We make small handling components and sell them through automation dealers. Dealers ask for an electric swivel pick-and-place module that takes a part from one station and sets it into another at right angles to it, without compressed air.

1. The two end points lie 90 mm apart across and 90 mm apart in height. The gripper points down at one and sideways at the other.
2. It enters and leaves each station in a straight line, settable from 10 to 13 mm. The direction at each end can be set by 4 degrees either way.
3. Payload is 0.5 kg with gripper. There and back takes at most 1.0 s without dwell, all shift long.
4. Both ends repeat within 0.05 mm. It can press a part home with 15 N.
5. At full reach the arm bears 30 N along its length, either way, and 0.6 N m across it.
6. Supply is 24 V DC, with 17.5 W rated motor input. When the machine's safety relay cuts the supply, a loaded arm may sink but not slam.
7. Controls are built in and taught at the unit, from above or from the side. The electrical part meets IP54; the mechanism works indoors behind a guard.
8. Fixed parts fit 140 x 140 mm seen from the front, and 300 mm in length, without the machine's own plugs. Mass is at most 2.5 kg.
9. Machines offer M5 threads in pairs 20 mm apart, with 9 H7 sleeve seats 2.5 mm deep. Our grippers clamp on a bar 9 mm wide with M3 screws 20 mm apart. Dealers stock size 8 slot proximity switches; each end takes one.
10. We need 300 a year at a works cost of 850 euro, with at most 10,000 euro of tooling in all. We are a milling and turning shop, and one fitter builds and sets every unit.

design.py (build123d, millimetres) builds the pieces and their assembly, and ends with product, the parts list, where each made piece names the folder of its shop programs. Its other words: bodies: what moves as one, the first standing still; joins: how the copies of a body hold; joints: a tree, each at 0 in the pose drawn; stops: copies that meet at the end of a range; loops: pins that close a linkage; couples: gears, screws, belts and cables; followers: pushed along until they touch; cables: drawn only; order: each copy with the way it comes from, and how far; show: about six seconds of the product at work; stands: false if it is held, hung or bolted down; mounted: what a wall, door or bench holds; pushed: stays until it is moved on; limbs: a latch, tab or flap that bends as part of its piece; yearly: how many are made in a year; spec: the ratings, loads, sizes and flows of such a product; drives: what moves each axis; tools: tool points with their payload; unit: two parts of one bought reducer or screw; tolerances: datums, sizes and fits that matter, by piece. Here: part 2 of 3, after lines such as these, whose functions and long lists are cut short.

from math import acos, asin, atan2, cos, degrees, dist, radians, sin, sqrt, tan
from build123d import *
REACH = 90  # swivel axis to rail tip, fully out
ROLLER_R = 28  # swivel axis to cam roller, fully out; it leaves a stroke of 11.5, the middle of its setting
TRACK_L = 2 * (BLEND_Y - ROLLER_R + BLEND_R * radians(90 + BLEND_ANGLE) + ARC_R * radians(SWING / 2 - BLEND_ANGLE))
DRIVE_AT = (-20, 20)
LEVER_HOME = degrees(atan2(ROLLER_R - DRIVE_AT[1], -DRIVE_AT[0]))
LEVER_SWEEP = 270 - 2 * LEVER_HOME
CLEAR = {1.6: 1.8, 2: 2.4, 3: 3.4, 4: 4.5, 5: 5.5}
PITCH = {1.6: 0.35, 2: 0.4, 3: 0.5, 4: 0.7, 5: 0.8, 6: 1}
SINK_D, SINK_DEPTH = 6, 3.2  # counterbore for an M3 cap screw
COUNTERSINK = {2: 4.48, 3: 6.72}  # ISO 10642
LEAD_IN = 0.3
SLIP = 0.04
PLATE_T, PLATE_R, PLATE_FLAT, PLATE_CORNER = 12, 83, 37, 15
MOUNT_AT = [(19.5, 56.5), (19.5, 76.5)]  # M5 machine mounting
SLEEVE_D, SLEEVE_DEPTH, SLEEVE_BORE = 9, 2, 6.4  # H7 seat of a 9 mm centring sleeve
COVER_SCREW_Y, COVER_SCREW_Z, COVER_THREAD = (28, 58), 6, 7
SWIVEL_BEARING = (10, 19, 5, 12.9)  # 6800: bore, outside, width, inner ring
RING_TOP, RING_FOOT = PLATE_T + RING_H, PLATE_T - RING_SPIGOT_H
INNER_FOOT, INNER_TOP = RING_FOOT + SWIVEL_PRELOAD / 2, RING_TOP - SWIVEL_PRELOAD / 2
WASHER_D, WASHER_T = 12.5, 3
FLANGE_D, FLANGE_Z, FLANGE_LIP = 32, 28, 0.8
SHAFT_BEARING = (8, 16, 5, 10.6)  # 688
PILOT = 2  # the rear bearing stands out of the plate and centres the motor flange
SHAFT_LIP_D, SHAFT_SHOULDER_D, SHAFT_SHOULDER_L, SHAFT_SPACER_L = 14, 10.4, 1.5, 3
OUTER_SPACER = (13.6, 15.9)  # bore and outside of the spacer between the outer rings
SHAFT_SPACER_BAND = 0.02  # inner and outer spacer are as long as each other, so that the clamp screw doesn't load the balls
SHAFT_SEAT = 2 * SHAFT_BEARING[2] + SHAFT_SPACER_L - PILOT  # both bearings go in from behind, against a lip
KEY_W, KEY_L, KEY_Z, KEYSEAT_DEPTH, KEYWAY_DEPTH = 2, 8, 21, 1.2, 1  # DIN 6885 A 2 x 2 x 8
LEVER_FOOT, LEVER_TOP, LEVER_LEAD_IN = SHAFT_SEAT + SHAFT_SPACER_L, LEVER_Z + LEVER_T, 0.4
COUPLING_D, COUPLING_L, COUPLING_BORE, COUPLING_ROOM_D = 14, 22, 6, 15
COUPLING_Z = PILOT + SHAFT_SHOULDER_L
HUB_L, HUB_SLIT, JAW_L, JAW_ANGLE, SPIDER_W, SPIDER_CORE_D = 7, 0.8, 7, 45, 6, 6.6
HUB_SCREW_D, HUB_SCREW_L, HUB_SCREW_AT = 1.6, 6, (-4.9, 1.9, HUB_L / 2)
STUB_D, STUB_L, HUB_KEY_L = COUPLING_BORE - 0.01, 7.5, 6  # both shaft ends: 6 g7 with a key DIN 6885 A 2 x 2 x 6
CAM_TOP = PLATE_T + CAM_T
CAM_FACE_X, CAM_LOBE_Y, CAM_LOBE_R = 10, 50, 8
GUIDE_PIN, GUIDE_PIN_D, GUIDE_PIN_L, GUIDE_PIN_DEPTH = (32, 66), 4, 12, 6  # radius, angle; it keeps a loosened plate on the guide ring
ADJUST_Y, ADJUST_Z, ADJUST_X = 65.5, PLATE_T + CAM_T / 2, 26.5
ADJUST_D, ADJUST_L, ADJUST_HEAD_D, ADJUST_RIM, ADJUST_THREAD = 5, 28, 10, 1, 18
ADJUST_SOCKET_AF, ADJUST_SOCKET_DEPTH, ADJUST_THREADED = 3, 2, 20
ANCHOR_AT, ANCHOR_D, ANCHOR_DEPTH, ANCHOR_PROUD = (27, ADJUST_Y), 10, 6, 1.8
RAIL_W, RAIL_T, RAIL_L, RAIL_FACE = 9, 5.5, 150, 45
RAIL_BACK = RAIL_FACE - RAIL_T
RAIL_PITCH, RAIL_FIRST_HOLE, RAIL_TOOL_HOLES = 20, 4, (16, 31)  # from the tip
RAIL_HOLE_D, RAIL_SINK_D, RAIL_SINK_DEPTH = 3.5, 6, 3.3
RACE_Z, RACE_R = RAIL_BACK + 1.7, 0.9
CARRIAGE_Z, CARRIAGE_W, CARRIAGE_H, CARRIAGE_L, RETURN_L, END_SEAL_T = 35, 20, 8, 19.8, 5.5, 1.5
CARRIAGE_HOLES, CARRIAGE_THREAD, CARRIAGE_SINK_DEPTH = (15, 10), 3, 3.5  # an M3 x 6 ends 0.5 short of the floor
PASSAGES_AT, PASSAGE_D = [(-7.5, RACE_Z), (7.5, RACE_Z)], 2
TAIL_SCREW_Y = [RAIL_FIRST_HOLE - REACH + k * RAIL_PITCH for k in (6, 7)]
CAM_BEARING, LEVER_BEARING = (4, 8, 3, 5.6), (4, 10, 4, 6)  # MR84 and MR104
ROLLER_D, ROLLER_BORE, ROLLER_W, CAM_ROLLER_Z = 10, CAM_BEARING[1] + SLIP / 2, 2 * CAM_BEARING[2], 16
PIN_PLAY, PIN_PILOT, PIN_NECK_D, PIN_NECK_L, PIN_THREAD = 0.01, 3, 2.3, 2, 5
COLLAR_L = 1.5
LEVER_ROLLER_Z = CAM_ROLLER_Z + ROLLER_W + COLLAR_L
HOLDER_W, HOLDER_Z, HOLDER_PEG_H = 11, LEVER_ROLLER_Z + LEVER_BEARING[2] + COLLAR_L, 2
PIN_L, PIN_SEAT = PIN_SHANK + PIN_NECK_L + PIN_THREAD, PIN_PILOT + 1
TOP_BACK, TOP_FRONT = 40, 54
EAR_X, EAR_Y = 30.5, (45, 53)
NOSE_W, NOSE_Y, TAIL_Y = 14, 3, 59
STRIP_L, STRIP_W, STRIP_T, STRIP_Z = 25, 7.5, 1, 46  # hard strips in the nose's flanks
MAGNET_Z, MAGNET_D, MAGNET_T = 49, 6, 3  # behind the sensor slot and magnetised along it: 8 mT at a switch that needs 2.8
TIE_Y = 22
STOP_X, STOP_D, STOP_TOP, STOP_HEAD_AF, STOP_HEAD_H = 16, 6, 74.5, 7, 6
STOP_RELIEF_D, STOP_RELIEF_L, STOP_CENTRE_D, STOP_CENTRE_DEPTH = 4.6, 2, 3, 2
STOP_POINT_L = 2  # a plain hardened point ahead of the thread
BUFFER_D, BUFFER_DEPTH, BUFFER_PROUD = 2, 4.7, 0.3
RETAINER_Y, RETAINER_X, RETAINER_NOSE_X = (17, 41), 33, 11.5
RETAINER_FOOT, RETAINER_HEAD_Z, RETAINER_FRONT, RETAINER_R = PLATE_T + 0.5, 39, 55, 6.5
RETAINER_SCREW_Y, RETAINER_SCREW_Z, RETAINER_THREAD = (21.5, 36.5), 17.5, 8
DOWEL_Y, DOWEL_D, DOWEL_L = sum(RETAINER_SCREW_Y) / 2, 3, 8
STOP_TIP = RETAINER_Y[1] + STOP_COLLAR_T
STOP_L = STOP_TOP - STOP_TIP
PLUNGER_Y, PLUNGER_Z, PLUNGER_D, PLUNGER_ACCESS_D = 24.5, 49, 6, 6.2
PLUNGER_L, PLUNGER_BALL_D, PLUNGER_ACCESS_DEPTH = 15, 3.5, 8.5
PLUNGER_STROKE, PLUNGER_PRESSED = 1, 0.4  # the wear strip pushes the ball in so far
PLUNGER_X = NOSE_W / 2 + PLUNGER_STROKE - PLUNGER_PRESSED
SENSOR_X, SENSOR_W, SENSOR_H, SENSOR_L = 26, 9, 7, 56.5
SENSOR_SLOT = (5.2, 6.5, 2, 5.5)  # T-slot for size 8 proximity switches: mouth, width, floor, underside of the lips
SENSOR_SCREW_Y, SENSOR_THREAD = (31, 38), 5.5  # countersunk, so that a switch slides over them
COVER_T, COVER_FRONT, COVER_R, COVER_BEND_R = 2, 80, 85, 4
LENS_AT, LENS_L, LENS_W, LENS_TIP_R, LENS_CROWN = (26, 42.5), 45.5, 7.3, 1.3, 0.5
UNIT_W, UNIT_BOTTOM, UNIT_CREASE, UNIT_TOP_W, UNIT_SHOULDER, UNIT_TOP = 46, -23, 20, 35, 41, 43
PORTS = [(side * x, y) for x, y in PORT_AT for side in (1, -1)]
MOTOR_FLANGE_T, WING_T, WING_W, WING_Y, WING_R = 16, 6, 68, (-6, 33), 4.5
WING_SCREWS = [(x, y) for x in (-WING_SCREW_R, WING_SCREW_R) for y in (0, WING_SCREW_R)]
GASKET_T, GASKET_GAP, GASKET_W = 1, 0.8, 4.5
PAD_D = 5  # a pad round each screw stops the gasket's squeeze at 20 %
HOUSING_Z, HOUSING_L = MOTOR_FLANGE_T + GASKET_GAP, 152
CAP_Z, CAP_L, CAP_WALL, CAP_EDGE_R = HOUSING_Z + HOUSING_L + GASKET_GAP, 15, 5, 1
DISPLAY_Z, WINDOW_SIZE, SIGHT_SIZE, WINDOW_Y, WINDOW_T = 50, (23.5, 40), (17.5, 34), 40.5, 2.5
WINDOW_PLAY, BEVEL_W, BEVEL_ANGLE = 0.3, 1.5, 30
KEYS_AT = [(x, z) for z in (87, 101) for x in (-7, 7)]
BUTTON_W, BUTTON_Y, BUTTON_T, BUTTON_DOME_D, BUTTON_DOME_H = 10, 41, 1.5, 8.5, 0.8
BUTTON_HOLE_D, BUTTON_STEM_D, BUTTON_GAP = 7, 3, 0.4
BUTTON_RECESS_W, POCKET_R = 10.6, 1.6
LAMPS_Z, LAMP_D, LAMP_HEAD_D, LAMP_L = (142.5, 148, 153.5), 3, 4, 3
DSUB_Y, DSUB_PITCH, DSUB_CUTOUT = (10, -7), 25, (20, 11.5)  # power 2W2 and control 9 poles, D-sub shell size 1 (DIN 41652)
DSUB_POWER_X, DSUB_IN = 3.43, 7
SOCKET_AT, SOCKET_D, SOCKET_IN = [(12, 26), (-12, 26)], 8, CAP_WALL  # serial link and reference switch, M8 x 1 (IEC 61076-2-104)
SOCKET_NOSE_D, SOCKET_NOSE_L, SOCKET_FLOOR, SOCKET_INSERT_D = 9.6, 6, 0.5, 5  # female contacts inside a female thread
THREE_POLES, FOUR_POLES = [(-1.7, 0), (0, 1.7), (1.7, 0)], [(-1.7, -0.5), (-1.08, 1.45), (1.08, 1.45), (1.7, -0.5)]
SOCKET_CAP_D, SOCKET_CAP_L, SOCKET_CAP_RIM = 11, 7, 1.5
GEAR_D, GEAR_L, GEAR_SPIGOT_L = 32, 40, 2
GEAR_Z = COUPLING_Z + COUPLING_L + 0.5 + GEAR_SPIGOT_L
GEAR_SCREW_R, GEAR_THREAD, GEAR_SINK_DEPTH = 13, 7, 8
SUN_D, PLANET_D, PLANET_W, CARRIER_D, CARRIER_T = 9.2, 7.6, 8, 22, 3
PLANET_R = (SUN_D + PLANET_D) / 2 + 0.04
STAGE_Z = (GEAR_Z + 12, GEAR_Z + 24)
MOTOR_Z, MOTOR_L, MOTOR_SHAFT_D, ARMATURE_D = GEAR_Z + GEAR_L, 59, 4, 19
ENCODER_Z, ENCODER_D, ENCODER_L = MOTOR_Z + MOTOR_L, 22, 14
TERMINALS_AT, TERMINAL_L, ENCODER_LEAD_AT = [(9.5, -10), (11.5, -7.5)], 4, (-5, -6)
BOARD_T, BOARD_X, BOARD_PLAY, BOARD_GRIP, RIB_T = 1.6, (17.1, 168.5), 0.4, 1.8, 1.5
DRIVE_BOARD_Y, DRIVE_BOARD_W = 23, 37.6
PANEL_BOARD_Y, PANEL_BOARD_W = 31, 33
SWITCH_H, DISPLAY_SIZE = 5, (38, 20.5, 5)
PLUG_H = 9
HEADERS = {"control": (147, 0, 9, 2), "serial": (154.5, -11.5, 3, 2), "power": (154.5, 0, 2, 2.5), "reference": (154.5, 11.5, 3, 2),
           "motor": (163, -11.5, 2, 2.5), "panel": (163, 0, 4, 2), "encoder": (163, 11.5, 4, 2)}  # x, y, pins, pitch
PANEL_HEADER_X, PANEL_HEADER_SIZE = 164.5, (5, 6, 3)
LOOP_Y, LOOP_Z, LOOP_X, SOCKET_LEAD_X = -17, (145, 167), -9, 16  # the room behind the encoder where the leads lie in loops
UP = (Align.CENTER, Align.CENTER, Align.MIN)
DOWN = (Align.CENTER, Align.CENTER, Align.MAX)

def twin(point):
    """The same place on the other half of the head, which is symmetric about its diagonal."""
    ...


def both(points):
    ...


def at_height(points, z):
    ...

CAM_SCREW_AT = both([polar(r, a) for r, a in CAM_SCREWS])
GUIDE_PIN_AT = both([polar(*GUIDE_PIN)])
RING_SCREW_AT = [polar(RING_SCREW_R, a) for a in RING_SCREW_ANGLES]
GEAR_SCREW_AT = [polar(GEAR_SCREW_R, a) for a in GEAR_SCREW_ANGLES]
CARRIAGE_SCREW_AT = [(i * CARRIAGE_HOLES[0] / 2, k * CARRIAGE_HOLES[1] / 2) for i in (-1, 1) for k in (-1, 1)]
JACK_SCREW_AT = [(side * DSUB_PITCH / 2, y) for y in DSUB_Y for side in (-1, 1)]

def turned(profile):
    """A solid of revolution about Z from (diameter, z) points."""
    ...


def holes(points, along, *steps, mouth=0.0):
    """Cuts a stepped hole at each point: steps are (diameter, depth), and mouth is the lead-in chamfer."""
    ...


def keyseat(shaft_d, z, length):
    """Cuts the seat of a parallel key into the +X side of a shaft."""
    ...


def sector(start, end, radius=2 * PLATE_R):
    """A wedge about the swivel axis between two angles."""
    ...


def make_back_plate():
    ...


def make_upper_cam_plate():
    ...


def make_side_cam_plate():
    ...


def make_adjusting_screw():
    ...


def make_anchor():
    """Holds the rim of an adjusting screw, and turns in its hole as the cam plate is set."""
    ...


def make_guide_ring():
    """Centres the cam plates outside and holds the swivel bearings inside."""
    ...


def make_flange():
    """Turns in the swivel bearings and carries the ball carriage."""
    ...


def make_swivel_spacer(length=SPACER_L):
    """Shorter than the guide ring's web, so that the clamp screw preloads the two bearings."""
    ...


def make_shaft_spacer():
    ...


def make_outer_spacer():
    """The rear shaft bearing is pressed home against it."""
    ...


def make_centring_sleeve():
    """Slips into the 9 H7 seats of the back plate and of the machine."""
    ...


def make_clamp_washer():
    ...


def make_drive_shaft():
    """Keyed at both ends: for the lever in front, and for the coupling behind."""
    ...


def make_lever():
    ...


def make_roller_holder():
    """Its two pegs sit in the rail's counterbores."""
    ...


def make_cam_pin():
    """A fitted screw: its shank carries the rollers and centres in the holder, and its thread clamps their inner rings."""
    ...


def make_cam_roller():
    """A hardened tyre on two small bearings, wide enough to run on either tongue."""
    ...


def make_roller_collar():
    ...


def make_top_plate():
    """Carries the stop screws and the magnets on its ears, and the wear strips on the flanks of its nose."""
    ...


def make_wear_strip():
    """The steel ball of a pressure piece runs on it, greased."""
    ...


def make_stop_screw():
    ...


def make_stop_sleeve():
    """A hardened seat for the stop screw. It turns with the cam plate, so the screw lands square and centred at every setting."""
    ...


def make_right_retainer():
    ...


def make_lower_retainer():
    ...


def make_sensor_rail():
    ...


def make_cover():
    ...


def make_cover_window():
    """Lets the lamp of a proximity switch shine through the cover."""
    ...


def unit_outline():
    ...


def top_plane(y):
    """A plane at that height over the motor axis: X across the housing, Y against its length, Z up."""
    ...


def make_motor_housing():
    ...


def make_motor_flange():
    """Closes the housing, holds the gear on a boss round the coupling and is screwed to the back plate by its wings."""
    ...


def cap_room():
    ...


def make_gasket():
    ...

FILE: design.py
def make_end_cap():
    with BuildPart() as cap:
        with BuildSketch():
            add(unit_outline())
        extrude(amount=CAP_L)
        fillet(cap.edges().group_by(Axis.Z)[-1], CAP_EDGE_R)
        with Locations(*PORTS):
            Cylinder(PAD_D / 2, GASKET_GAP, align=DOWN)
        with BuildSketch():
            add(cap_room())
        extrude(amount=CAP_L - CAP_WALL, mode=Mode.SUBTRACT)
        with BuildSketch(Plane.XY.offset(CAP_L)):
            with Locations(*[(0, y) for y in DSUB_Y]):
                RectangleRounded(*DSUB_CUTOUT, 3.2)
        extrude(amount=-CAP_WALL, mode=Mode.SUBTRACT)
        inward = (0, 0, -1)
        holes(at_height(PORTS, CAP_L), inward, (SINK_D, SINK_DEPTH), (CLEAR[3], CAP_L + GASKET_GAP))
        holes(at_height(JACK_SCREW_AT, CAP_L), inward, (3, CAP_WALL))
        holes(at_height(SOCKET_AT, CAP_L), inward, (SOCKET_D, CAP_WALL))
    return cap.part


def make_display_window():
    with BuildPart() as window:
        with BuildSketch():
            RectangleRounded(*[size - 2 * WINDOW_PLAY for size in WINDOW_SIZE], POCKET_R)
        extrude(amount=WINDOW_T)
        face = window.faces().sort_by(Axis.Z)[-1]
        chamfer(face.edges(), BEVEL_W, angle=BEVEL_ANGLE, reference=face)
    return window.part


def make_button():
    """Bonded by its rim; a thin web flexes over the hole, and its stem stands just clear of the switch."""
    stem, rim = BUTTON_Y - PANEL_BOARD_Y - BOARD_T - SWITCH_H - BUTTON_GAP, (BUTTON_DOME_D / 2, BUTTON_T + BUTTON_DOME_H / 2)
    web = [(BUTTON_STEM_D / 2 + 0.2, BUTTON_T), (BUTTON_HOLE_D / 2 - 0.2, BUTTON_T), (BUTTON_HOLE_D / 2, 0)]
    with BuildPart() as button:
        with BuildSketch():
            RectangleRounded(BUTTON_W, BUTTON_W, POCKET_R - 0.3)
            Circle(BUTTON_DOME_D / 2 - 0.3, mode=Mode.SUBTRACT)
        extrude(amount=BUTTON_T)
        with BuildSketch(Plane.XZ):
            with BuildLine():
                Polyline((0, BUTTON_T + BUTTON_DOME_H), (0, -stem), (BUTTON_STEM_D / 2, -stem), *web, (BUTTON_DOME_D / 2, 0), rim)
                TangentArc((0, BUTTON_T + BUTTON_DOME_H), rim, tangent=(1, 0))
            make_face()
        revolve(axis=Axis.Z)
    return button.part


def bare_board(width):
    with BuildPart() as board:
        with BuildSketch():
            with Locations((sum(BOARD_X) / 2, 0)):
                Rectangle(BOARD_X[1] - BOARD_X[0], width)
        extrude(amount=BOARD_T)
    return board.part


def make_drive_board():
    return bare_board(DRIVE_BOARD_W)


def make_panel_board():
    return bare_board(PANEL_BOARD_W)


# Bought parts


def with_socket(profile, top, af, depth):
    with BuildPart() as screw:
        add(turned(profile))
        with BuildSketch(Plane.XY.offset(top)):
            RegularPolygon(af / 2, 6, major_radius=False)
        extrude(amount=-depth, mode=Mode.SUBTRACT)
    return screw.part


def shank(d, length):
    return [(0, -length), (0.76 * d, -length), (d, 0.12 * d - length)]


def make_cap_screw(d, length):
    head, af = {1.6: (3, 1.5), 3: (5.5, 2.5), 4: (7, 3)}[d]
    return with_socket([*shank(d, length), (d, 0), (head, 0), (head, 0.9 * d), (0.9 * head, d), (0, d)], d, af, 0.55 * d)


def make_button_screw(length):
    d, head, high, af = 3, 5.7, 1.65, 2
    return with_socket([*shank(d, length), (d, 0), (head, 0), (head, 0.15 * high), (0.85 * head, 0.5 * high), (0.42 * head, high), (0, high)], high, af, 0.6 * high)


def make_countersunk_screw(d, length):
    af = {2: 1.3, 3: 2}[d]
    return with_socket([*shank(d, length), (d, (d - COUNTERSINK[d]) / 2), (COUNTERSINK[d], 0), (0, 0)], 0, af, 0.65 * af)


def make_lock_nut():
    with BuildPart() as nut:
        with BuildSketch():
            RegularPolygon(5, 6, major_radius=False)
        extrude(amount=3)
        add(turned([(STOP_D, 0), (10, 0), (12, 0.6), (12, 2.4), (10, 3), (STOP_D, 3)]), mode=Mode.INTERSECT)
    return nut.part


def make_dowel(d, length):
    return turned([(0, 0), (0.8 * d, 0), (d, 0.1 * d), (d, length - 0.1 * d), (0.8 * d, length), (0, length)])


def make_disc(d, length):
    with BuildPart() as disc:
        Cylinder(d / 2, length, align=UP)
    return disc.part


def make_key(length):
    with BuildPart() as key:
        with BuildSketch(Plane.YZ):
            SlotOverall(length, KEY_W, rotation=90)
        extrude(amount=KEY_W)
    return key.part


def coupling_fingers(count, first):
    """Wedges about the coupling's axis: the jaws of a hub, or the arms of the spider."""
    with BuildSketch(mode=Mode.PRIVATE) as fingers:
        for k in range(count):
            middle = first + k * 360 / count
            add(sector(middle - JAW_ANGLE / 2, middle + JAW_ANGLE / 2))
        Circle(COUPLING_D / 2, mode=Mode.INTERSECT)
    return fingers.sketch


def make_coupling_hub():
    """A slit clamp hub with a keyway, and two jaws whose chamfers find the spider."""
    x, y, z = HUB_SCREW_AT
    with BuildPart() as hub:
        Cylinder(COUPLING_D / 2, HUB_L, align=UP)
        with BuildSketch(Plane.XY.offset(HUB_L)):
            add(coupling_fingers(2, 90))
            Circle(SPIDER_CORE_D / 2 + 0.1, mode=Mode.SUBTRACT)
        extrude(amount=JAW_L)
        chamfer(hub.edges().group_by(Axis.Z)[-1].filter_by(GeomType.LINE), 2 * LEAD_IN)
        holes([(0, 0, 0)], (0, 0, 1), (COUPLING_BORE, HUB_L), mouth=LEAD_IN)
        Box(COUPLING_BORE / 2 + KEYWAY_DEPTH, KEY_W, HUB_L, align=(Align.MIN, Align.CENTER, Align.MIN), mode=Mode.SUBTRACT)
        Box(COUPLING_D, HUB_SLIT, HUB_L, align=(Align.MAX, Align.CENTER, Align.MIN), mode=Mode.SUBTRACT)
        holes([(x, y + COUPLING_D, z)], (0, -1, 0), (2 * HUB_SCREW_D, COUPLING_D), (CLEAR[HUB_SCREW_D], COUPLING_D + y), (HUB_SCREW_D, 2 * COUPLING_D))
    return hub.part


def make_spider():
    """Four elastic arms, each with a stud that spaces it from the hubs."""
    with BuildPart() as spider:
        with BuildSketch():
            add(coupling_fingers(4, JAW_ANGLE))
            Circle(SPIDER_CORE_D / 2)
        extrude(amount=SPIDER_W / 2, both=True)
        with PolarLocations((COUPLING_D + SPIDER_CORE_D) / 4, 4, JAW_ANGLE):
            Cylinder(1, COUPLING_L - 2 * HUB_L)
    return spider.part


def make_inner_ring(bore, outside, width, split):
    half = [(bore, 0.25), (bore + 0.5, 0), (split, 0), (split, width / 3), (split - 0.6, width / 2 - 0.2)]
    return turned([*half, *[(d, width - z) for d, z in reversed(half)]])


def make_outer_ring(bore, outside, width, split):
    """With its shields, and with the balls as a ridge in the inner ring's raceway."""
    face, edge = 0.85 * outside, 0.3
    half = [(split - 0.5, width / 2 - 0.2), (split + 0.1, width / 3), (split + 0.1, edge), (face, edge), (face, 0), (outside - 2 * edge, 0), (outside, edge)]
    return turned([*half, *[(d, width - z) for d, z in reversed(half)]])


def rail_section(play=0.0):
    with BuildSketch(mode=Mode.PRIVATE) as section:
        with Locations((0, RAIL_BACK + RAIL_T / 2)):
            Rectangle(RAIL_W + 2 * play, RAIL_T + 2 * play)
        chamfer(section.vertices(), 0.3)
        with Locations((-RAIL_W / 2, RACE_Z), (RAIL_W / 2, RACE_Z)):
            Circle(RACE_R - play, mode=Mode.SUBTRACT)
    return section.sketch


def make_rail():
    with BuildPart() as rail:
        with BuildSketch(Plane.XZ.offset(REACH)):
            add(rail_section())
        extrude(amount=-RAIL_L)
        row = [(0, y - REACH, RAIL_BACK) for y in range(RAIL_FIRST_HOLE, RAIL_L, RAIL_PITCH)]
        holes(row, (0, 0, 1), (RAIL_SINK_D, RAIL_SINK_DEPTH), (RAIL_HOLE_D, RAIL_T))
        holes([(0, y - REACH, RAIL_BACK) for y in RAIL_TOOL_HOLES], (0, 0, 1), (RAIL_HOLE_D, RAIL_T))
    return rail.part


def carriage_section(inset, passages):
    with BuildSketch(mode=Mode.PRIVATE) as section:
        with Locations((0, CARRIAGE_Z + (CARRIAGE_H + inset) / 2)):
            Rectangle(CARRIAGE_W - 2 * inset, CARRIAGE_H - inset)
        add(rail_section(0.03), mode=Mode.SUBTRACT)
        if passages:
            with Locations(*PASSAGES_AT):
                Circle(PASSAGE_D / 2, mode=Mode.SUBTRACT)
    return section.sketch


def make_carriage():
    with BuildPart() as carriage:
        with BuildSketch(Plane.XZ):
            add(carriage_section(0, passages=True))
        extrude(amount=CARRIAGE_L / 2, both=True)
        holes(at_height(CARRIAGE_SCREW_AT, CARRIAGE_Z), (0, 0, 1), (3, CARRIAGE_THREAD))
    return carriage.part


def make_ball_return():
    """Both end caps with their seals, and the two return tubes that run through the carriage."""
    with BuildPart() as ball_return:
        for way in (1, -1):
            for inset, length in ((0.2, RETURN_L - END_SEAL_T), (0.6, RETURN_L)):
                with BuildSketch(Plane.XZ.offset(way * CARRIAGE_L / 2)):
                    add(carriage_section(inset, passages=False))
                extrude(amount=way * length)
        with BuildSketch(Plane.XZ), Locations(*PASSAGES_AT):
            Circle(PASSAGE_D / 2)
        extrude(amount=CARRIAGE_L / 2, both=True)
    return ball_return.part


def make_pressure_piece():
    return with_socket([(0, PLUNGER_BALL_D + 0.1), (PLUNGER_BALL_D + 0.06, PLUNGER_BALL_D + 0.1), (PLUNGER_BALL_D + 0.06, 0), (PLUNGER_D - 1.4, 0),
                        (PLUNGER_D, 0.7), (PLUNGER_D, PLUNGER_L), (0, PLUNGER_L)], PLUNGER_L, 3, 2)


def make_pressure_ball():
    with BuildPart() as ball:
        Sphere(PLUNGER_BALL_D / 2, align=UP)
    return ball.part


def make_tie_holder():
    with BuildPart() as holder:
        Box(9.5, 14.5, 6, align=UP)
        with Locations((0, 0, 2)):
            Box(9.5, 6.5, 4, align=UP, mode=Mode.SUBTRACT)
            Box(5, 14.5, 2, align=UP, mode=Mode.SUBTRACT)
        Hole(CLEAR[3] / 2)
    return holder.part


def make_gear_case():
    face, spigot, ring = GEAR_Z, COUPLING_ROOM_D - SLIP, 2 * PLANET_R + PLANET_D + 0.08
    with BuildPart() as case:
        add(turned([(COUPLING_BORE, face - GEAR_SPIGOT_L), (spigot, face - GEAR_SPIGOT_L), (spigot, face), (GEAR_D, face), (GEAR_D, MOTOR_Z),
                    (SUN_D + 1, MOTOR_Z), (SUN_D + 1, MOTOR_Z - 4.8), (ring, MOTOR_Z - 4.8), (ring, STAGE_Z[0] - 0.1), (COUPLING_BORE, STAGE_Z[0] - 0.1)]))
        holes(at_height(GEAR_SCREW_AT, face), (0, 0, 1), (3, GEAR_THREAD))
    return case.part


def make_carrier(stage):
    """A planet carrier with its three planets, drawn at their pitch circles. Stage 0 has the output shaft, stage 1 the sun of stage 0."""
    z, hub_end = STAGE_Z[stage], COUPLING_Z + COUPLING_L
    with BuildPart() as carrier:
        with Locations((0, 0, z)):
            Cylinder(CARRIER_D / 2, CARRIER_T, align=UP)
            if stage:
                Cylinder(SUN_D / 2, z - STAGE_Z[0] - CARRIER_T - 0.1, align=DOWN)
            else:
                Cylinder(STUB_D / 2, z - hub_end + STUB_L, align=DOWN)
        with Locations((0, 0, z + CARRIER_T)), PolarLocations(PLANET_R, 3):
            Cylinder(PLANET_D / 2, PLANET_W, align=UP)
        if not stage:
            keyseat(COUPLING_BORE, hub_end - HUB_L / 2, HUB_KEY_L)
    return carrier.part


def make_stator():
    bore, room = MOTOR_SHAFT_D + 0.02, ARMATURE_D + 1
    with BuildPart() as stator:
        add(turned([(bore, MOTOR_Z), (GEAR_D - 1, MOTOR_Z), (GEAR_D, MOTOR_Z + 0.5), (GEAR_D, ENCODER_Z), (bore, ENCODER_Z), (bore, ENCODER_Z - 5),
                    (room, ENCODER_Z - 5), (room, MOTOR_Z + 5), (bore, MOTOR_Z + 5)]))
        with Locations(*at_height(TERMINALS_AT, ENCODER_Z)):
            Cylinder(1, TERMINAL_L, align=UP)
    return stator.part


def make_rotor():
    """Sun pinion, armature, commutator and shaft."""
    sun, d = STAGE_Z[1] + CARRIER_T + 0.1, MOTOR_SHAFT_D
    return turned([(0, sun), (SUN_D, sun), (SUN_D, sun + PLANET_W), (d, sun + PLANET_W), (d, MOTOR_Z + 5.1), (8, MOTOR_Z + 5.1), (8, MOTOR_Z + 8), (ARMATURE_D, MOTOR_Z + 8),
                   (ARMATURE_D, ENCODER_Z - 16), (9, ENCODER_Z - 16), (9, ENCODER_Z - 5.1), (d, ENCODER_Z - 5.1), (d, ENCODER_Z + 9), (0, ENCODER_Z + 9)])


def make_encoder_case():
    end = ENCODER_Z + ENCODER_L
    return turned([(8, ENCODER_Z), (ENCODER_D, ENCODER_Z), (ENCODER_D, end), (0, end), (0, end - 3), (ENCODER_D - 3, end - 3), (ENCODER_D - 3, ENCODER_Z + 2), (8, ENCODER_Z + 2)])


def make_encoder_disc():
    z = ENCODER_Z + 4
    return turned([(MOTOR_SHAFT_D, z), (ENCODER_D - 4, z), (ENCODER_D - 4, z + 0.5), (8, z + 0.5), (8, z + 5), (MOTOR_SHAFT_D, z + 5)])


def make_dsub(pins, pin_d):
    with BuildPart() as plug:
        with BuildSketch():
            RectangleRounded(30.8, 12.5, 1)
            with GridLocations(DSUB_PITCH, 0, 2, 1):
                Circle(3.2 / 2, mode=Mode.SUBTRACT)
        extrude(amount=0.8)
        with BuildSketch(Plane.XY.offset(0.8)) as shell:
            Trapezoid(17.8, 9.2, 80)
            fillet(shell.vertices(), 2.5)
            offset(amount=-0.5, mode=Mode.SUBTRACT)
        extrude(amount=5.6)
        with BuildSketch():
            RectangleRounded(DSUB_CUTOUT[0] - 0.6, DSUB_CUTOUT[1] - 0.6, 3)
        extrude(amount=-4)
        with Locations(*at_height(pins, -DSUB_IN)):
            Cylinder(pin_d / 2, DSUB_IN + 5, align=UP)
    return plug.part


def make_jack_screw():
    with BuildPart() as screw:
        with BuildSketch():
            RegularPolygon(4.75 / 2, 6, major_radius=False)
            Circle(1.4, mode=Mode.SUBTRACT)
        extrude(amount=4.8)
        add(turned([*shank(3, 5), (3, 0), (0, 0)]))
    return screw.part


def make_socket(poles):
    """A female M8 receptacle: the plug screws into its nose, round the insert that holds the contacts."""
    face = SOCKET_NOSE_L - 0.5
    with BuildPart() as socket:
        add(turned([(0, -SOCKET_IN), (SOCKET_D - 1.4, -SOCKET_IN), (SOCKET_D, -SOCKET_IN + 0.7), (SOCKET_D, 0), (SOCKET_NOSE_D, 0), (SOCKET_NOSE_D, SOCKET_NOSE_L),
                    (SOCKET_D, SOCKET_NOSE_L), (SOCKET_D, SOCKET_FLOOR), (SOCKET_INSERT_D, SOCKET_FLOOR), (SOCKET_INSERT_D, face), (0, face)]))
        holes(at_height(poles, face), (0, 0, -1), (1, 4))
    return socket.part


def make_socket_cap():
    """A hollow screw plug, with a skirt to grip."""
    top, seat, rim, skirt, bore = SOCKET_CAP_L, SOCKET_NOSE_L, SOCKET_CAP_RIM, SOCKET_NOSE_D + 0.2, SOCKET_INSERT_D + 0.4
    return turned([(0, seat), (bore, seat), (bore, rim), (SOCKET_D, rim), (SOCKET_D, seat), (skirt, seat), (skirt, rim),
                   (SOCKET_CAP_D, rim), (SOCKET_CAP_D, top - 0.5), (SOCKET_CAP_D - 1, top), (0, top)])


def make_light_pipe():
    d = LAMP_D - 0.1
    return turned([(0, -LAMP_L), (d, -LAMP_L), (d, 0), (LAMP_HEAD_D, 0), (LAMP_HEAD_D - 1, 0.4), (0, 0.4)])


def make_display():
    with BuildPart() as display:
        Box(*DISPLAY_SIZE, align=UP)
        with Locations((0, 0, DISPLAY_SIZE[2])):
            Box(SIGHT_SIZE[1], SIGHT_SIZE[0], 0.3, align=DOWN, mode=Mode.SUBTRACT)
    return display.part


def make_switch():
    with BuildPart() as switch:
        Box(6, 6, 3.5, align=UP)
        Cylinder(1.75, SWITCH_H, align=UP)
    return switch.part


def make_header(pins, pitch):
    """A shrouded header with its keyed plug in it."""
    with BuildPart() as header:
        Box(2.25 * pitch, pitch * (pins + 1), PLUG_H - 3, align=UP)
        Box(1.6 * pitch, pitch * (pins + 0.5), PLUG_H, align=UP)
        with Locations((pitch, 0, 0)):
            Box(0.25 * pitch, pitch, PLUG_H - 1, align=UP)
    return header.part


def make_panel_header():
    with BuildPart() as header:
        Box(*PANEL_HEADER_SIZE, align=UP)
    return header.part


# Places

HEAD = Pos(0, 0, REACH) * Rot(90, 0, 0)
FLIP = Rot(180, 0, 0)
DRIVE = HEAD * Pos(*DRIVE_AT)
LEVER = DRIVE * Rot(0, 0, LEVER_HOME)
UNIT = DRIVE * Rot(0, 180, 0)
GEAR_SHAFT = LEVER * Rot(0, 0, 90) * FLIP
HUBS = [LEVER * Pos(0, 0, -COUPLING_Z) * FLIP, GEAR_SHAFT * Pos(0, 0, COUPLING_Z + COUPLING_L) * FLIP]
CAP_FACE = UNIT * Pos(0, 0, CAP_Z + CAP_L)
DRIVE_BOARD = UNIT * Plane((0, DRIVE_BOARD_Y + BOARD_T, 0), x_dir=(0, 0, 1), z_dir=(0, -1, 0)).location
PANEL_BOARD = UNIT * Plane((0, PANEL_BOARD_Y, 0), x_dir=(0, 0, 1), z_dir=(0, 1, 0)).location


def placed(frame, points, z, turn=Location()):
    return [frame * Pos(x, y, z) * turn for x, y in points]


def pair(point, way, x_way=(0, 0, 1)):
    """Places for a piece on the right of the head and for its twin below, each with its Z axis along way."""
    return [HEAD * Plane(p, x_dir=x, z_dir=w).location for p, w, x in ((point, way, x_way), (twin(point), twin(way), twin(x_way)))]


def on_top(x, y, z):
    return UNIT * Pos(x, 0, z) * top_plane(y).location


def header_place(name):
    return DRIVE_BOARD * Pos(*HEADERS[name][:2], BOARD_T)


PLUNGERS, BALLS_PRESSED = pair((PLUNGER_X, PLUNGER_Y, PLUNGER_Z), (1, 0, 0)), (PLUNGER_PRESSED, 0)

if __name__ == "__main__":
    m3x6, m3x12, m3x16, m3x20, m3x25 = (make_cap_screw(3, length) for length in (6, 12, 16, 20, 25))
    m4x16, hub_screw, clamp_screw = make_cap_screw(4, 16), make_cap_screw(HUB_SCREW_D, HUB_SCREW_L), make_button_screw(10)
    sensor_screw, cover_screw, retainer_screw = make_countersunk_screw(2, 6), make_countersunk_screw(3, 8), make_countersunk_screw(3, 10)
    coupling_hub, hub_key = make_coupling_hub(), make_key(HUB_KEY_L)
    swivel_inner, swivel_outer = make_inner_ring(*SWIVEL_BEARING), make_outer_ring(*SWIVEL_BEARING)
    shaft_inner, shaft_outer = make_inner_ring(*SHAFT_BEARING), make_outer_ring(*SHAFT_BEARING)
    shaft_spacer, clamp_washer, gasket = make_shaft_spacer(), make_clamp_washer(), make_gasket()
    cam_inner, cam_outer, roller_collar = make_inner_ring(*CAM_BEARING), make_outer_ring(*CAM_BEARING), make_roller_collar()
    adjusting_screw, anchor, stop_screw, stop_sleeve = make_adjusting_screw(), make_anchor(), make_stop_screw(), make_stop_sleeve()
    sensor_rail, cover_window, wear_strip, button = make_sensor_rail(), make_cover_window(), make_wear_strip(), make_button()
    lock_nut, dowel, guide_pin, pressure_piece = make_lock_nut(), make_dowel(DOWEL_D, DOWEL_L), make_dowel(GUIDE_PIN_D, GUIDE_PIN_L), make_pressure_piece()
    magnet, buffer = make_disc(MAGNET_D, MAGNET_T), make_disc(BUFFER_D, BUFFER_DEPTH + BUFFER_PROUD)
    centring_sleeve, pressure_ball = make_centring_sleeve(), make_pressure_ball()
    jack_screw, socket_cap, light_pipe, switch = make_jack_screw(), make_socket_cap(), make_light_pipe(), make_switch()
    power_header, header_3, header_4 = make_header(2, 2.5), make_header(3, 2), make_header(4, 2)
    swivel_bearings = [HEAD * Pos(0, 0, z) for z in (RING_FOOT, RING_TOP - SWIVEL_BEARING[2])]
    shaft_bearings = [DRIVE * Pos(0, 0, z) for z in (-PILOT, SHAFT_SEAT - SHAFT_BEARING[2])]
    cam_roller = HEAD * Pos(0, ROLLER_R, CAM_ROLLER_Z)
    cam_bearings = [cam_roller * Pos(0, 0, z) for z in (0, CAM_BEARING[2])]
    lever_roller = HEAD * Pos(0, ROLLER_R, LEVER_ROLLER_Z)
    ears = [HEAD * Pos(side * STOP_X, 0, RAIL_FACE) * Rot(-90, 0, 0) for side in (1, -1)]
    squeeze = (GASKET_T - GASKET_GAP) / 2
    assembly = Compound(children=[
        HEAD * make_back_plate(),  # Back plate-1
        *[p * centring_sleeve for p in placed(HEAD, both(MOUNT_AT[1:]), -SLEEVE_DEPTH)],  # Centring sleeve
        HEAD * make_guide_ring(),  # Guide ring-1
        *[p * m3x12 for p in placed(HEAD, RING_SCREW_AT, RING_TOP - SINK_DEPTH)],  # Ring screw
        *[p * swivel_outer for p in swivel_bearings],  # Swivel bearing outer
        *[HEAD * Pos(0, 0, z) * swivel_inner for z in (INNER_FOOT, INNER_TOP - SWIVEL_BEARING[2])],  # Swivel bearing inner
        HEAD * Pos(0, 0, INNER_FOOT + SWIVEL_BEARING[2]) * make_swivel_spacer(),  # Swivel spacer-1
        HEAD * make_flange(),  # Flange-1
        HEAD * Pos(0, 0, INNER_FOOT) * FLIP * clamp_washer,  # Clamp washer-1
        HEAD * Pos(0, 0, INNER_FOOT - WASHER_T) * FLIP * clamp_screw,  # Clamp screw-1
        HEAD * make_upper_cam_plate(),  # Upper cam plate-1
        HEAD * make_side_cam_plate(),  # Side cam plate-1
        *[p * m3x16 for p in placed(HEAD, CAM_SCREW_AT, CAM_TOP - SINK_DEPTH)],  # Cam screw
        *[p * guide_pin for p in placed(HEAD, GUIDE_PIN_AT, PLATE_T - GUIDE_PIN_DEPTH)],  # Guide pin
        *[p * adjusting_screw for p in pair((ADJUST_X, ADJUST_Y, ADJUST_Z), (1, 0, 0))],  # Adjusting screw
        *[p * anchor for p in pair((*ANCHOR_AT, PLATE_T), (0, 0, 1), (1, 0, 0))],  # Anchor
        *[p * shaft_outer for p in shaft_bearings],  # Shaft bearing outer
        *[p * shaft_inner for p in shaft_bearings],  # Shaft bearing inner
        *[DRIVE * Pos(0, 0, z) * shaft_spacer for z in (SHAFT_BEARING[2] - PILOT, SHAFT_SEAT)],  # Shaft spacer
        DRIVE * Pos(0, 0, SHAFT_BEARING[2] - PILOT) * make_outer_spacer(),  # Outer spacer-1
        LEVER * make_drive_shaft(),  # Drive shaft-1
        LEVER * Pos(SHAFT_BEARING[0] / 2 - KEYSEAT_DEPTH, 0, KEY_Z) * make_key(KEY_L),  # Key-1
        *[p * coupling_hub for p in HUBS],  # Coupling hub
        *[p * Pos(COUPLING_BORE / 2 - KEYSEAT_DEPTH, 0, HUB_L / 2) * hub_key for p in HUBS],  # Hub key
        *[p * Pos(HUB_SCREW_AT) * Rot(-90, 0, 0) * hub_screw for p in HUBS],  # Hub screw
        HUBS[0] * Pos(0, 0, COUPLING_L / 2) * make_spider(),  # Coupling spider-1
        LEVER * make_lever(),  # Lever-1
        LEVER * Pos(0, 0, LEVER_TOP) * clamp_washer,  # Clamp washer-2
        LEVER * Pos(0, 0, LEVER_TOP + WASHER_T) * clamp_screw,  # Clamp screw-2
        HEAD * make_carriage(),  # Carriage-1
        HEAD * make_ball_return(),  # Ball return-1
        *[p * m3x6 for p in placed(HEAD, CARRIAGE_SCREW_AT, FLANGE_Z + CARRIAGE_SINK_DEPTH, FLIP)],  # Carriage screw
        HEAD * make_rail(),  # Rail-1
        HEAD * make_roller_holder(),  # Roller holder-1
        cam_roller * make_cam_pin(),  # Cam pin-1
        cam_roller * make_cam_roller(),  # Cam roller-1
        *[p * cam_inner for p in cam_bearings],  # Cam bearing inner
        *[p * cam_outer for p in cam_bearings],  # Cam bearing outer
        lever_roller * make_inner_ring(*LEVER_BEARING),  # Lever roller inner-1
        lever_roller * make_outer_ring(*LEVER_BEARING),  # Lever roller-1
        *[lever_roller * Pos(0, 0, z) * roller_collar for z in (-COLLAR_L, LEVER_BEARING[2])],  # Roller collar
        HEAD * make_top_plate(),  # Top plate-1

        *[HEAD * Pos(0, y, TOP_FRONT - SINK_DEPTH) * m3x16 for y in TAIL_SCREW_Y],  # Tail screw
        *[HEAD * Pos(side * SENSOR_X, EAR_Y[1], MAGNET_Z) * Rot(90, 0, 0) * magnet for side in (1, -1)],  # Magnet
        *[HEAD * Pos(side * (NOSE_W / 2 - STRIP_T), NOSE_Y + STRIP_L / 2, STRIP_Z + STRIP_W / 2) * Rot(0, side * 90, 0) * wear_strip for side in (1, -1)],  # Wear strip
        HEAD * Pos(0, TIE_Y, TOP_FRONT) * make_tie_holder(),  # Tie holder-1
        HEAD * Pos(0, TIE_Y, TOP_FRONT + 2) * make_button_screw(8),  # Tie holder screw-1
        *[p * Pos(0, 0, STOP_TIP) * Rot(0, 0, 30) * stop_screw for p in ears],  # Stop screw
        *[p * Pos(0, 0, STOP_TIP - BUFFER_PROUD) * buffer for p in ears],  # Buffer
        *[p * Pos(0, 0, EAR_Y[1]) * Rot(0, 0, 30) * lock_nut for p in ears],  # Lock nut
        HEAD * make_right_retainer(),  # Right retainer-1
        HEAD * make_lower_retainer(),  # Lower retainer-1
        *[p * dowel for p in pair((RETAINER_X - DOWEL_L, DOWEL_Y, RETAINER_SCREW_Z), (1, 0, 0))],  # Dowel
        *[p * retainer_screw for y in RETAINER_SCREW_Y for p in pair((RETAINER_X, y, RETAINER_SCREW_Z), (1, 0, 0))],  # Retainer screw
        *[p * stop_sleeve for p in pair((STOP_X, RETAINER_Y[1], RAIL_FACE), (0, 1, 0))],  # Stop sleeve
        *[p * pressure_piece for p in PLUNGERS],  # Pressure piece
        *[p * Pos(0, 0, pressed - PLUNGER_STROKE) * pressure_ball for p, pressed in zip(PLUNGERS, BALLS_PRESSED)],  # Pressure ball
        *[p * Rot(90, 0, 0) * sensor_rail for p in (HEAD * Pos(SENSOR_X, RETAINER_Y[0], RETAINER_FRONT), HEAD * Pos(-RETAINER_Y[0], -SENSOR_X, RETAINER_FRONT) * Rot(0, 0, 90))],  # Sensor rail
        *[p * sensor_screw for p in placed(HEAD, both([(SENSOR_X, y) for y in SENSOR_SCREW_Y]), RETAINER_FRONT + SENSOR_SLOT[2])],  # Sensor rail screw
        HEAD * make_cover(),  # Cover-1
        *[p * cover_window for p in pair((*LENS_AT, COVER_FRONT - COVER_T), (0, 0, 1), (1, 0, 0))],  # Cover window
        *[p * cover_screw for y in COVER_SCREW_Y for p in pair((PLATE_FLAT + COVER_T, y, COVER_SCREW_Z), (1, 0, 0))],  # Cover screw
        UNIT * make_motor_flange(),  # Motor flange-1
        *[p * m4x16 for p in placed(UNIT, WING_SCREWS, WING_T)],  # Motor screw
        *[p * m3x25 for p in placed(UNIT, GEAR_SCREW_AT, GEAR_SINK_DEPTH, FLIP)],  # Gear screw
        UNIT * make_gear_case(),  # Gear case-1
        GEAR_SHAFT * make_carrier(0),  # Output carrier-1
        UNIT * make_carrier(1),  # First carrier-1
        UNIT * make_stator(),  # Motor stator-1
        UNIT * make_rotor(),  # Motor rotor-1
        UNIT * make_encoder_case(),  # Encoder-1
        UNIT * make_encoder_disc(),  # Encoder disc-1
        *[UNIT * Pos(0, 0, z - GASKET_GAP - squeeze) * gasket for z in (HOUSING_Z, CAP_Z)],  # Gasket
        UNIT * make_motor_housing(),  # Motor housing-1
        *[p * m3x20 for p in placed(UNIT, PORTS, SINK_DEPTH, FLIP) + placed(CAP_FACE, PORTS, -SINK_DEPTH)],  # Housing screw
        UNIT * Pos(0, 0, CAP_Z) * make_end_cap(),  # End cap-1
        CAP_FACE * Pos(0, DSUB_Y[0]) * make_dsub([(-DSUB_POWER_X, 0), (DSUB_POWER_X, 0)], 3.6),  # Power plug-1
        CAP_FACE * Pos(0, DSUB_Y[1]) * make_dsub([(2.77 * k / 2, 1.42 if k % 2 == 0 else -1.42) for k in range(-4, 5)], 1),  # Control plug-1
        *[p * jack_screw for p in placed(CAP_FACE, JACK_SCREW_AT, 0.8)],  # Jack screw
        CAP_FACE * Pos(SOCKET_AT[0]) * make_socket(FOUR_POLES),  # Socket-1
        CAP_FACE * Pos(SOCKET_AT[1]) * make_socket(THREE_POLES),  # Reference socket-1
        *[p * socket_cap for p in placed(CAP_FACE, SOCKET_AT, 0)],  # Socket cap
        DRIVE_BOARD * make_drive_board(),  # Drive board-1
        *[header_place(name) * power_header for name in ("power", "motor")],  # Power header
        *[header_place(name) * header_3 for name in ("serial", "reference")],  # Three-pole header
        *[header_place(name) * header_4 for name in ("encoder", "panel")],  # Four-pole header
        header_place("control") * make_header(9, 2),  # Control header-1
        PANEL_BOARD * make_panel_board(),  # Panel board-1
        PANEL_BOARD * Pos(DISPLAY_Z, 0, BOARD_T) * make_display(),  # Display-1
        *[PANEL_BOARD * Pos(z, x, BOARD_T) * switch for x, z in KEYS_AT],  # Key switch
        PANEL_BOARD * Pos(PANEL_HEADER_X, 0, BOARD_T) * make_panel_header(),  # Panel header-1
        on_top(0, WINDOW_Y, DISPLAY_Z) * make_display_window(),  # Display window-1
        *[on_top(x, BUTTON_Y, z) * button for x, z in KEYS_AT],  # Button
        *[on_top(0, UNIT_TOP, z) * light_pipe for z in LAMPS_Z],  # Light pipe
    ])


def copies(piece, *numbers):
    """Names of copies: copies("Dowel", 2) gives the first two, copies("Dowel", 3, 4) the third and fourth."""
    return [f"{piece}-{k}" for k in range(*((1, numbers[0] + 1) if len(numbers) == 1 else (numbers[0], numbers[1] + 1)))]


def spot(frame, *point):
    return [round(v, 4) for v in (frame * Pos(*point)).position]


def way(frame, *direction):
    return [round(b - a, 4) for a, b in zip(frame.position, (frame * Pos(*direction)).position)]


def made(name, material, finish, **more):
    return {name: {"folder": name.lower().replace(" ", "_"), "material": material, "finish": finish, **more}}


def thread(male, d, pitch, start, end):
    return {"male": male, "d": d, "pitch": pitch, "from": list(start), "to": list(end)}


def spacer_length(outside):
    """Holds the second face of a spacer between the shaft bearings to its first."""
    r = outside / 2 - 0.5
    return {"datums": [[r, 0, 0]], "features": [{"at": [r, 0, SHAFT_SPACER_L], "place": SHAFT_SPACER_BAND}]}


def put(names, toward, travel):
    return {"put": [names] if isinstance(names, str) else names, "from": toward, "travel": travel}


def hub_steps(k, toward):
    """Key, hub and clamp screw of one half of the coupling."""
    hub = HUBS[k - 1]
    return [put(f"Hub key-{k}", way(hub, 1, 0, 0), 5), put(f"Coupling hub-{k}", toward, 10), put(f"Hub screw-{k}", way(hub, 0, 1, 0), 12)]


def lead(d, finish, *stations):
    """A cable inside the motor unit, through (point, direction) stations."""
    return {"d": d, "finish": finish, "through": [["frame", spot(UNIT, *point), way(UNIT, *direction)] for point, direction in stations]}


def plug_mouth(name, across=0.0):
    x, y = HEADERS[name][:2]
    return (across - y, DRIVE_BOARD_Y - PLUG_H, x)


def service_loop(x, r):
    """The stations of a lead that is folded aft, fore and aft again, with bends of that radius."""
    fore, aft = LOOP_Z
    return [((x, LOOP_Y, aft - r), AFT), ((x, LOOP_Y + r, aft), RISE), ((x, LOOP_Y + 2 * r, aft - r), FORE), ((x, LOOP_Y + 2 * r, fore + r), FORE),
            ((x, LOOP_Y + 3 * r, fore), RISE), ((x, LOOP_Y + 4 * r, fore + r), AFT), ((x, LOOP_Y + 4 * r, fore + r + 5), AFT)]


FRONT, BACK, ABOVE, BELOW, RIGHT, LEFT = [0, -1, 0], [0, 1, 0], [0, 0, 1], [0, 0, -1], [1, 0, 0], [-1, 0, 0]
AFT, FORE, RISE, FALL = (0, 0, 1), (0, 0, -1), (0, 1, 0), (0, -1, 0)
ALUMINIUM, PROFILE, ANODISED = "aluminium 6061-T6", "aluminium 6063-T6", "#dcdee0 anodised aluminium"
STAINLESS, HARD_STAINLESS, CASE_STEEL = "stainless steel 303", "stainless steel 420", "case-hardening steel 16MnCr5"
GUIDE = "miniature ball guide size 9, preloaded, rail 150 mm with tool holes"
PLUNGER = "spring plunger M6 x 15 with hardened steel ball, hexagon socket and locking patch, light spring 5 to 8 N"
GEAR_MOTOR = "DC gear motor 32 mm, 24 V 17.5 W, 11.4 ohm, 50 mN m/A, with planetary gearbox 13.73:1 and optical encoder 300 lines"
GEAR_MOTOR_PARTS = ["Gear case-1", "Output carrier-1", "First carrier-1", "Motor stator-1", "Motor rotor-1", "Encoder-1", "Encoder disc-1"]
DRIVE_HEADERS = [*copies("Power header", 2), *copies("Three-pole header", 2), *copies("Four-pole header", 2), "Control header-1"]
PANEL_PARTS = ["Display-1", *copies("Key switch", 4), "Panel header-1"]
SOCKET_THREADS = [thread(True, SOCKET_D, 1, (0, 0, 0), (0, 0, -SOCKET_IN)), thread(False, SOCKET_D, 1, (0, 0, SOCKET_NOSE_L), (0, 0, SOCKET_FLOOR))]
KEY_FREE = BUTTON_HOLE_D / 2 - 0.3
ROLLER_SPIN = round(degrees(2 * TRACK_L / ROLLER_D) - LEVER_SWEEP)  # against the lever, from one stop to the other
CAP_INSIDE = CAP_Z + CAP_L - DSUB_IN

product = {
    "name": "Electric swivel pick-and-place module",
    "yearly": 300,
    "pieces": {
        **made("Back plate", ALUMINIUM, ANODISED),
        **made("Guide ring", ALUMINIUM, ANODISED),
        **made("Flange", ALUMINIUM, ANODISED),
        **made("Top plate", ALUMINIUM, ANODISED, threads=[thread(False, STOP_D, 1, (s * STOP_X, EAR_Y[1], RAIL_FACE), (s * STOP_X, EAR_Y[0], RAIL_FACE)) for s in (1, -1)]),
        **made("Roller holder", ALUMINIUM, ANODISED, threads=[thread(False, 3, 0.5, (0, ROLLER_R, HOLDER_Z + PIN_SEAT), (0, ROLLER_R, RAIL_BACK))]),
        **made("Right retainer", ALUMINIUM, ANODISED),
        **made("Lower retainer", ALUMINIUM, ANODISED),
        **made("Sensor rail", PROFILE, ANODISED),
        **made("Upper cam plate", CASE_STEEL, "#a4a6a9 steel", threads=[thread(False, ADJUST_D, 0.8, (CAM_FACE_X, ADJUST_Y, ADJUST_Z), (CAM_FACE_X - ADJUST_THREAD, ADJUST_Y, ADJUST_Z))]),
        **made("Side cam plate", CASE_STEEL, "#a4a6a9 steel", threads=[thread(False, ADJUST_D, 0.8, twin((CAM_FACE_X, ADJUST_Y, ADJUST_Z)), twin((CAM_FACE_X - ADJUST_THREAD, ADJUST_Y, ADJUST_Z)))]),
        **made("Lever", CASE_STEEL, "blackened steel"),
        **made("Drive shaft", "alloy steel 42CrMo4", "steel"),
        **made("Cam pin", "alloy steel 42CrMo4", "steel", threads=[thread(True, 3, 0.5, (0, 0, PIN_L - PIN_THREAD), (0, 0, PIN_L))]),
        **made("Cam roller", "bearing steel 100Cr6", "steel"),
        **made("Roller collar", STAINLESS, "stainless steel"),
        **made("Swivel spacer", STAINLESS, "stainless steel"),
        **made("Shaft spacer", STAINLESS, "stainless steel"),
        **made("Outer spacer", STAINLESS, "stainless steel"),
        **made("Centring sleeve", STAINLESS, "stainless steel"),
        **made("Clamp washer", STAINLESS, "stainless steel"),
        **made("Adjusting screw", STAINLESS, "stainless steel", threads=[thread(True, ADJUST_D, 0.8, (0, 0, ADJUST_THREADED - ADJUST_L), (0, 0, -ADJUST_L))]),
        **made("Anchor", STAINLESS, "stainless steel"),
        **made("Stop screw", HARD_STAINLESS, "stainless steel", threads=[thread(True, STOP_D, 1, (0, 0, STOP_L - STOP_HEAD_H - STOP_RELIEF_L), (0, 0, STOP_POINT_L))]),
        **made("Stop sleeve", HARD_STAINLESS, "stainless steel"),
        **made("Wear strip", "spring steel", "steel"),
        **made("Cover", "aluminium 5052-H32", ANODISED),
        **made("Cover window", "PC", "#cfd2d4 plastic"),
        **made("Motor flange", ALUMINIUM, ANODISED),
        **made("Motor housing", PROFILE, ANODISED),
        **made("End cap", ALUMINIUM, ANODISED),
        **made("Gasket", "rubber NBR", "dark grey rubber"),
        **made("Display window", "acrylic", "clear"),
        **made("Button", "rubber EPDM", "#a9acaf plastic"),
        **made("Drive board", "FR4", "green plastic"),
        **made("Panel board", "FR4", "green plastic"),
        "Swivel bearing outer": {"bought": "BEARING 6800"},
        "Swivel bearing inner": {"bought": "BEARING 6800"},
        "Shaft bearing outer": {"bought": "BEARING 688"},
        "Shaft bearing inner": {"bought": "BEARING 688"},
        "Cam bearing outer": {"bought": "ball bearing MR84ZZ 4 x 8 x 3", "material": "bearing steel 100Cr6", "finish": "steel", "grams": 0.4},
        "Cam bearing inner": {"bought": "ball bearing MR84ZZ 4 x 8 x 3", "material": "bearing steel 100Cr6", "finish": "steel", "grams": 0.2},
        "Lever roller": {"bought": "ball bearing MR104ZZ 4 x 10 x 4", "material": "bearing steel 100Cr6", "finish": "steel", "grams": 1},
        "Lever roller inner": {"bought": "ball bearing MR104ZZ 4 x 10 x 4", "material": "bearing steel 100Cr6", "finish": "steel", "grams": 0.4},
        "Rail": {"bought": GUIDE, "material": "hardened shaft steel", "finish": "#bfc1c4 steel", "grams": 48},
        "Carriage": {"bought": GUIDE, "material": "hardened shaft steel", "finish": "steel", "grams": 15,
                     "threads": [thread(False, 3, 0.5, (x, y, CARRIAGE_Z), (x, y, CARRIAGE_Z + CARRIAGE_THREAD)) for x, y in CARRIAGE_SCREW_AT]},
        "Ball return": {"bought": GUIDE, "material": "acetal (POM)", "finish": "black plastic", "grams": 1.6},
        "Gear case": {"bought": GEAR_MOTOR, "material": "steel C45", "finish": "blackened steel", "grams": 118,
                      "threads": [thread(False, 3, 0.5, (x, y, GEAR_Z), (x, y, GEAR_Z + GEAR_THREAD)) for x, y in GEAR_SCREW_AT]},
        "Output carrier": {"bought": GEAR_MOTOR, "material": "steel C45", "finish": "steel", "grams": 22},
        "First carrier": {"bought": GEAR_MOTOR, "material": "steel C45", "finish": "steel", "grams": 20},
        "Motor stator": {"bought": GEAR_MOTOR, "material": "steel DC01", "finish": "zinc steel", "grams": 135},
        "Motor rotor": {"bought": GEAR_MOTOR, "material": "copper", "finish": "copper", "grams": 60},
        "Encoder": {"bought": GEAR_MOTOR, "material": "PBT-GF30", "finish": "black plastic", "grams": 8},
        "Encoder disc": {"bought": GEAR_MOTOR, "material": "stainless steel 304", "finish": "stainless steel", "grams": 1},
        "Ring screw": {"bought": "ISO4762 M3x12", "finish": "zinc steel"},
        "Cam screw": {"bought": "ISO4762 M3x16", "finish": "zinc steel"},
        "Tail screw": {"bought": "ISO4762 M3x16"},
        "Retainer screw": {"bought": "ISO10642 M3x10"},
        "Gear screw": {"bought": "ISO4762 M3x25"},
        "Housing screw": {"bought": "ISO4762 M3x20"},
        "Carriage screw": {"bought": "ISO4762 M3x6"},
        "Sensor rail screw": {"bought": "ISO10642 M2x6"},
        "Motor screw": {"bought": "ISO4762 M4x16"},
        "Clamp screw": {"bought": "ISO7380 M3x10"},
        "Tie holder screw": {"bought": "ISO7380 M3x8"},
        "Cover screw": {"bought": "ISO10642 M3x8", "finish": "zinc steel"},
        "Hub screw": {"bought": "ISO4762 M1.6x6"},
        "Lock nut": {"bought": "ISO4035 M6"},
        "Dowel": {"bought": "ISO2338 3x8"},
        "Guide pin": {"bought": "ISO2338 4x12"},
        "Magnet": {"bought": "MAGNET 6x3"},
        "Key": {"bought": "parallel key DIN 6885 A 2 x 2 x 8", "material": "steel C45", "finish": "steel", "grams": 0.2},
        "Hub key": {"bought": "parallel key DIN 6885 A 2 x 2 x 6", "material": "steel C45", "finish": "steel", "grams": 0.2},
        "Coupling hub": {"bought": "clamp hub for jaw coupling size 7, bore 6 H7 with keyway", "material": ALUMINIUM, "finish": "aluminium", "grams": 2.8,
                         "threads": [thread(False, HUB_SCREW_D, PITCH[HUB_SCREW_D], (HUB_SCREW_AT[0], -HUB_SLIT / 2, HUB_L / 2), (HUB_SCREW_AT[0], -5, HUB_L / 2))]},
        "Coupling spider": {"bought": "backlash-free spider for jaw coupling size 7, 98 Shore A, 2 N m", "material": "TPU", "finish": "red plastic", "grams": 0.7},
        "Pressure piece": {"bought": PLUNGER, "material": STAINLESS, "finish": "stainless steel", "grams": 2.4,
                           "threads": [thread(True, PLUNGER_D, 1, (0, 0, PLUNGER_L), (0, 0, 0))]},
        "Pressure ball": {"bought": PLUNGER, "material": HARD_STAINLESS, "finish": "stainless steel", "grams": 0.2},
        "Buffer": {"bought": "rubber cord 2 mm, 5 long", "material": "rubber NBR", "finish": "black rubber", "grams": 0.02},
        "Tie holder": {"bought": "cable tie mount for M3", "material": "PA6", "finish": "black plastic", "grams": 0.5},
        "Power plug": {"bought": "sealed D-sub 2W2 plug, 10 A, solder cups", "material": "steel DC01", "finish": "zinc steel", "grams": 7},
        "Control plug": {"bought": "sealed D-sub 9 plug, 5 A, solder cups", "material": "steel DC01", "finish": "zinc steel", "grams": 7},
        "Jack screw": {"bought": "D-sub jack screw M3 x 5", "material": "brass C360", "finish": "nickel", "grams": 0.8, "threads": [thread(True, 3, 0.5, (0, 0, 0), (0, 0, -5))]},
        "Socket": {"bought": "M8 female panel socket with O-ring, 4 poles", "material": "brass C360", "finish": "nickel", "grams": 4, "threads": SOCKET_THREADS},
        "Reference socket": {"bought": "M8 female panel socket with O-ring, 3 poles", "material": "brass C360", "finish": "nickel", "grams": 4, "threads": SOCKET_THREADS},
        "Socket cap": {"bought": "M8 protective cap for sockets", "material": "PA6", "finish": "black plastic", "grams": 0.4,
                       "threads": [thread(True, SOCKET_D, 1, (0, 0, SOCKET_NOSE_L), (0, 0, SOCKET_CAP_RIM))]},
        "Light pipe": {"bought": "panel light pipe 3 mm", "material": "PC", "finish": "#b9bcbe plastic", "grams": 0.1},
        "Display": {"bought": "graphic display 128 x 64, I2C, 5 V 0.1 W", "material": "glass", "finish": "#6f7577 plastic", "grams": 7},
        "Key switch": {"bought": "tactile switch 6 x 6 x 5, 0.25 mm at 2.6 N", "material": "PA6", "finish": "black plastic", "grams": 0.3},
        "Power header": {"bought": "JST XH 2-pole header with plug, 3 A", "material": "PA6", "finish": "white plastic", "grams": 0.5},
        "Three-pole header": {"bought": "JST PH 3-pole header with plug", "material": "PA6", "finish": "white plastic", "grams": 0.4},
        "Four-pole header": {"bought": "JST PH 4-pole header with plug", "material": "PA6", "finish": "white plastic", "grams": 0.5},
        "Control header": {"bought": "JST PH 9-pole header with plug", "material": "PA6", "finish": "white plastic", "grams": 1},
        "Panel header": {"bought": "JST SH 4-pole header with plug", "material": "PA6", "finish": "white plastic", "grams": 0.2},
    },
    "tolerances": {"Shaft spacer": spacer_length(SHAFT_SHOULDER_D), "Outer spacer": spacer_length(OUTER_SPACER[1])},
    # Cam plates, adjusting screws and stop screws are drawn as set, and stand among the pieces that they are clamped to.
    # Loosened, each cam plate turns with its retainer 5 degrees either way for a swing of 80 to 100, and each stop screw adds up to 1.5 mm to its stroke or takes up to 6 mm off
    "bodies": {
        "frame": ["Back plate-1"],
        "lever": ["Lever-1", "Drive shaft-1", "Key-1", "Clamp washer-2", "Clamp screw-2", *copies("Shaft bearing inner", 2), *copies("Shaft spacer", 2),
                  *copies("Coupling hub", 2), *copies("Hub key", 2), *copies("Hub screw", 2), "Coupling spider-1", "Output carrier-1"],
        "first carrier": ["First carrier-1"],
        "rotor": ["Motor rotor-1", "Encoder disc-1"],
        "rollers": ["Lever roller-1"],
        "cam roller": ["Cam roller-1", *copies("Cam bearing outer", 2)],
        "ball 1": ["Pressure ball-1"],
        "ball 2": ["Pressure ball-2"],
        "swivel": ["Flange-1", "Clamp washer-1", "Clamp screw-1", *copies("Swivel bearing inner", 2), "Swivel spacer-1", "Carriage-1", "Ball return-1", *copies("Carriage screw", 4)],
        "rail": ["Rail-1", "Roller holder-1", "Cam pin-1", *copies("Cam bearing inner", 2), "Lever roller inner-1", *copies("Roller collar", 2),
                 "Top plate-1", *copies("Tail screw", 2), *copies("Magnet", 2), *copies("Wear strip", 2), *copies("Stop screw", 2), *copies("Buffer", 2), *copies("Lock nut", 2), "Tie holder-1", "Tie holder screw-1"],
    },
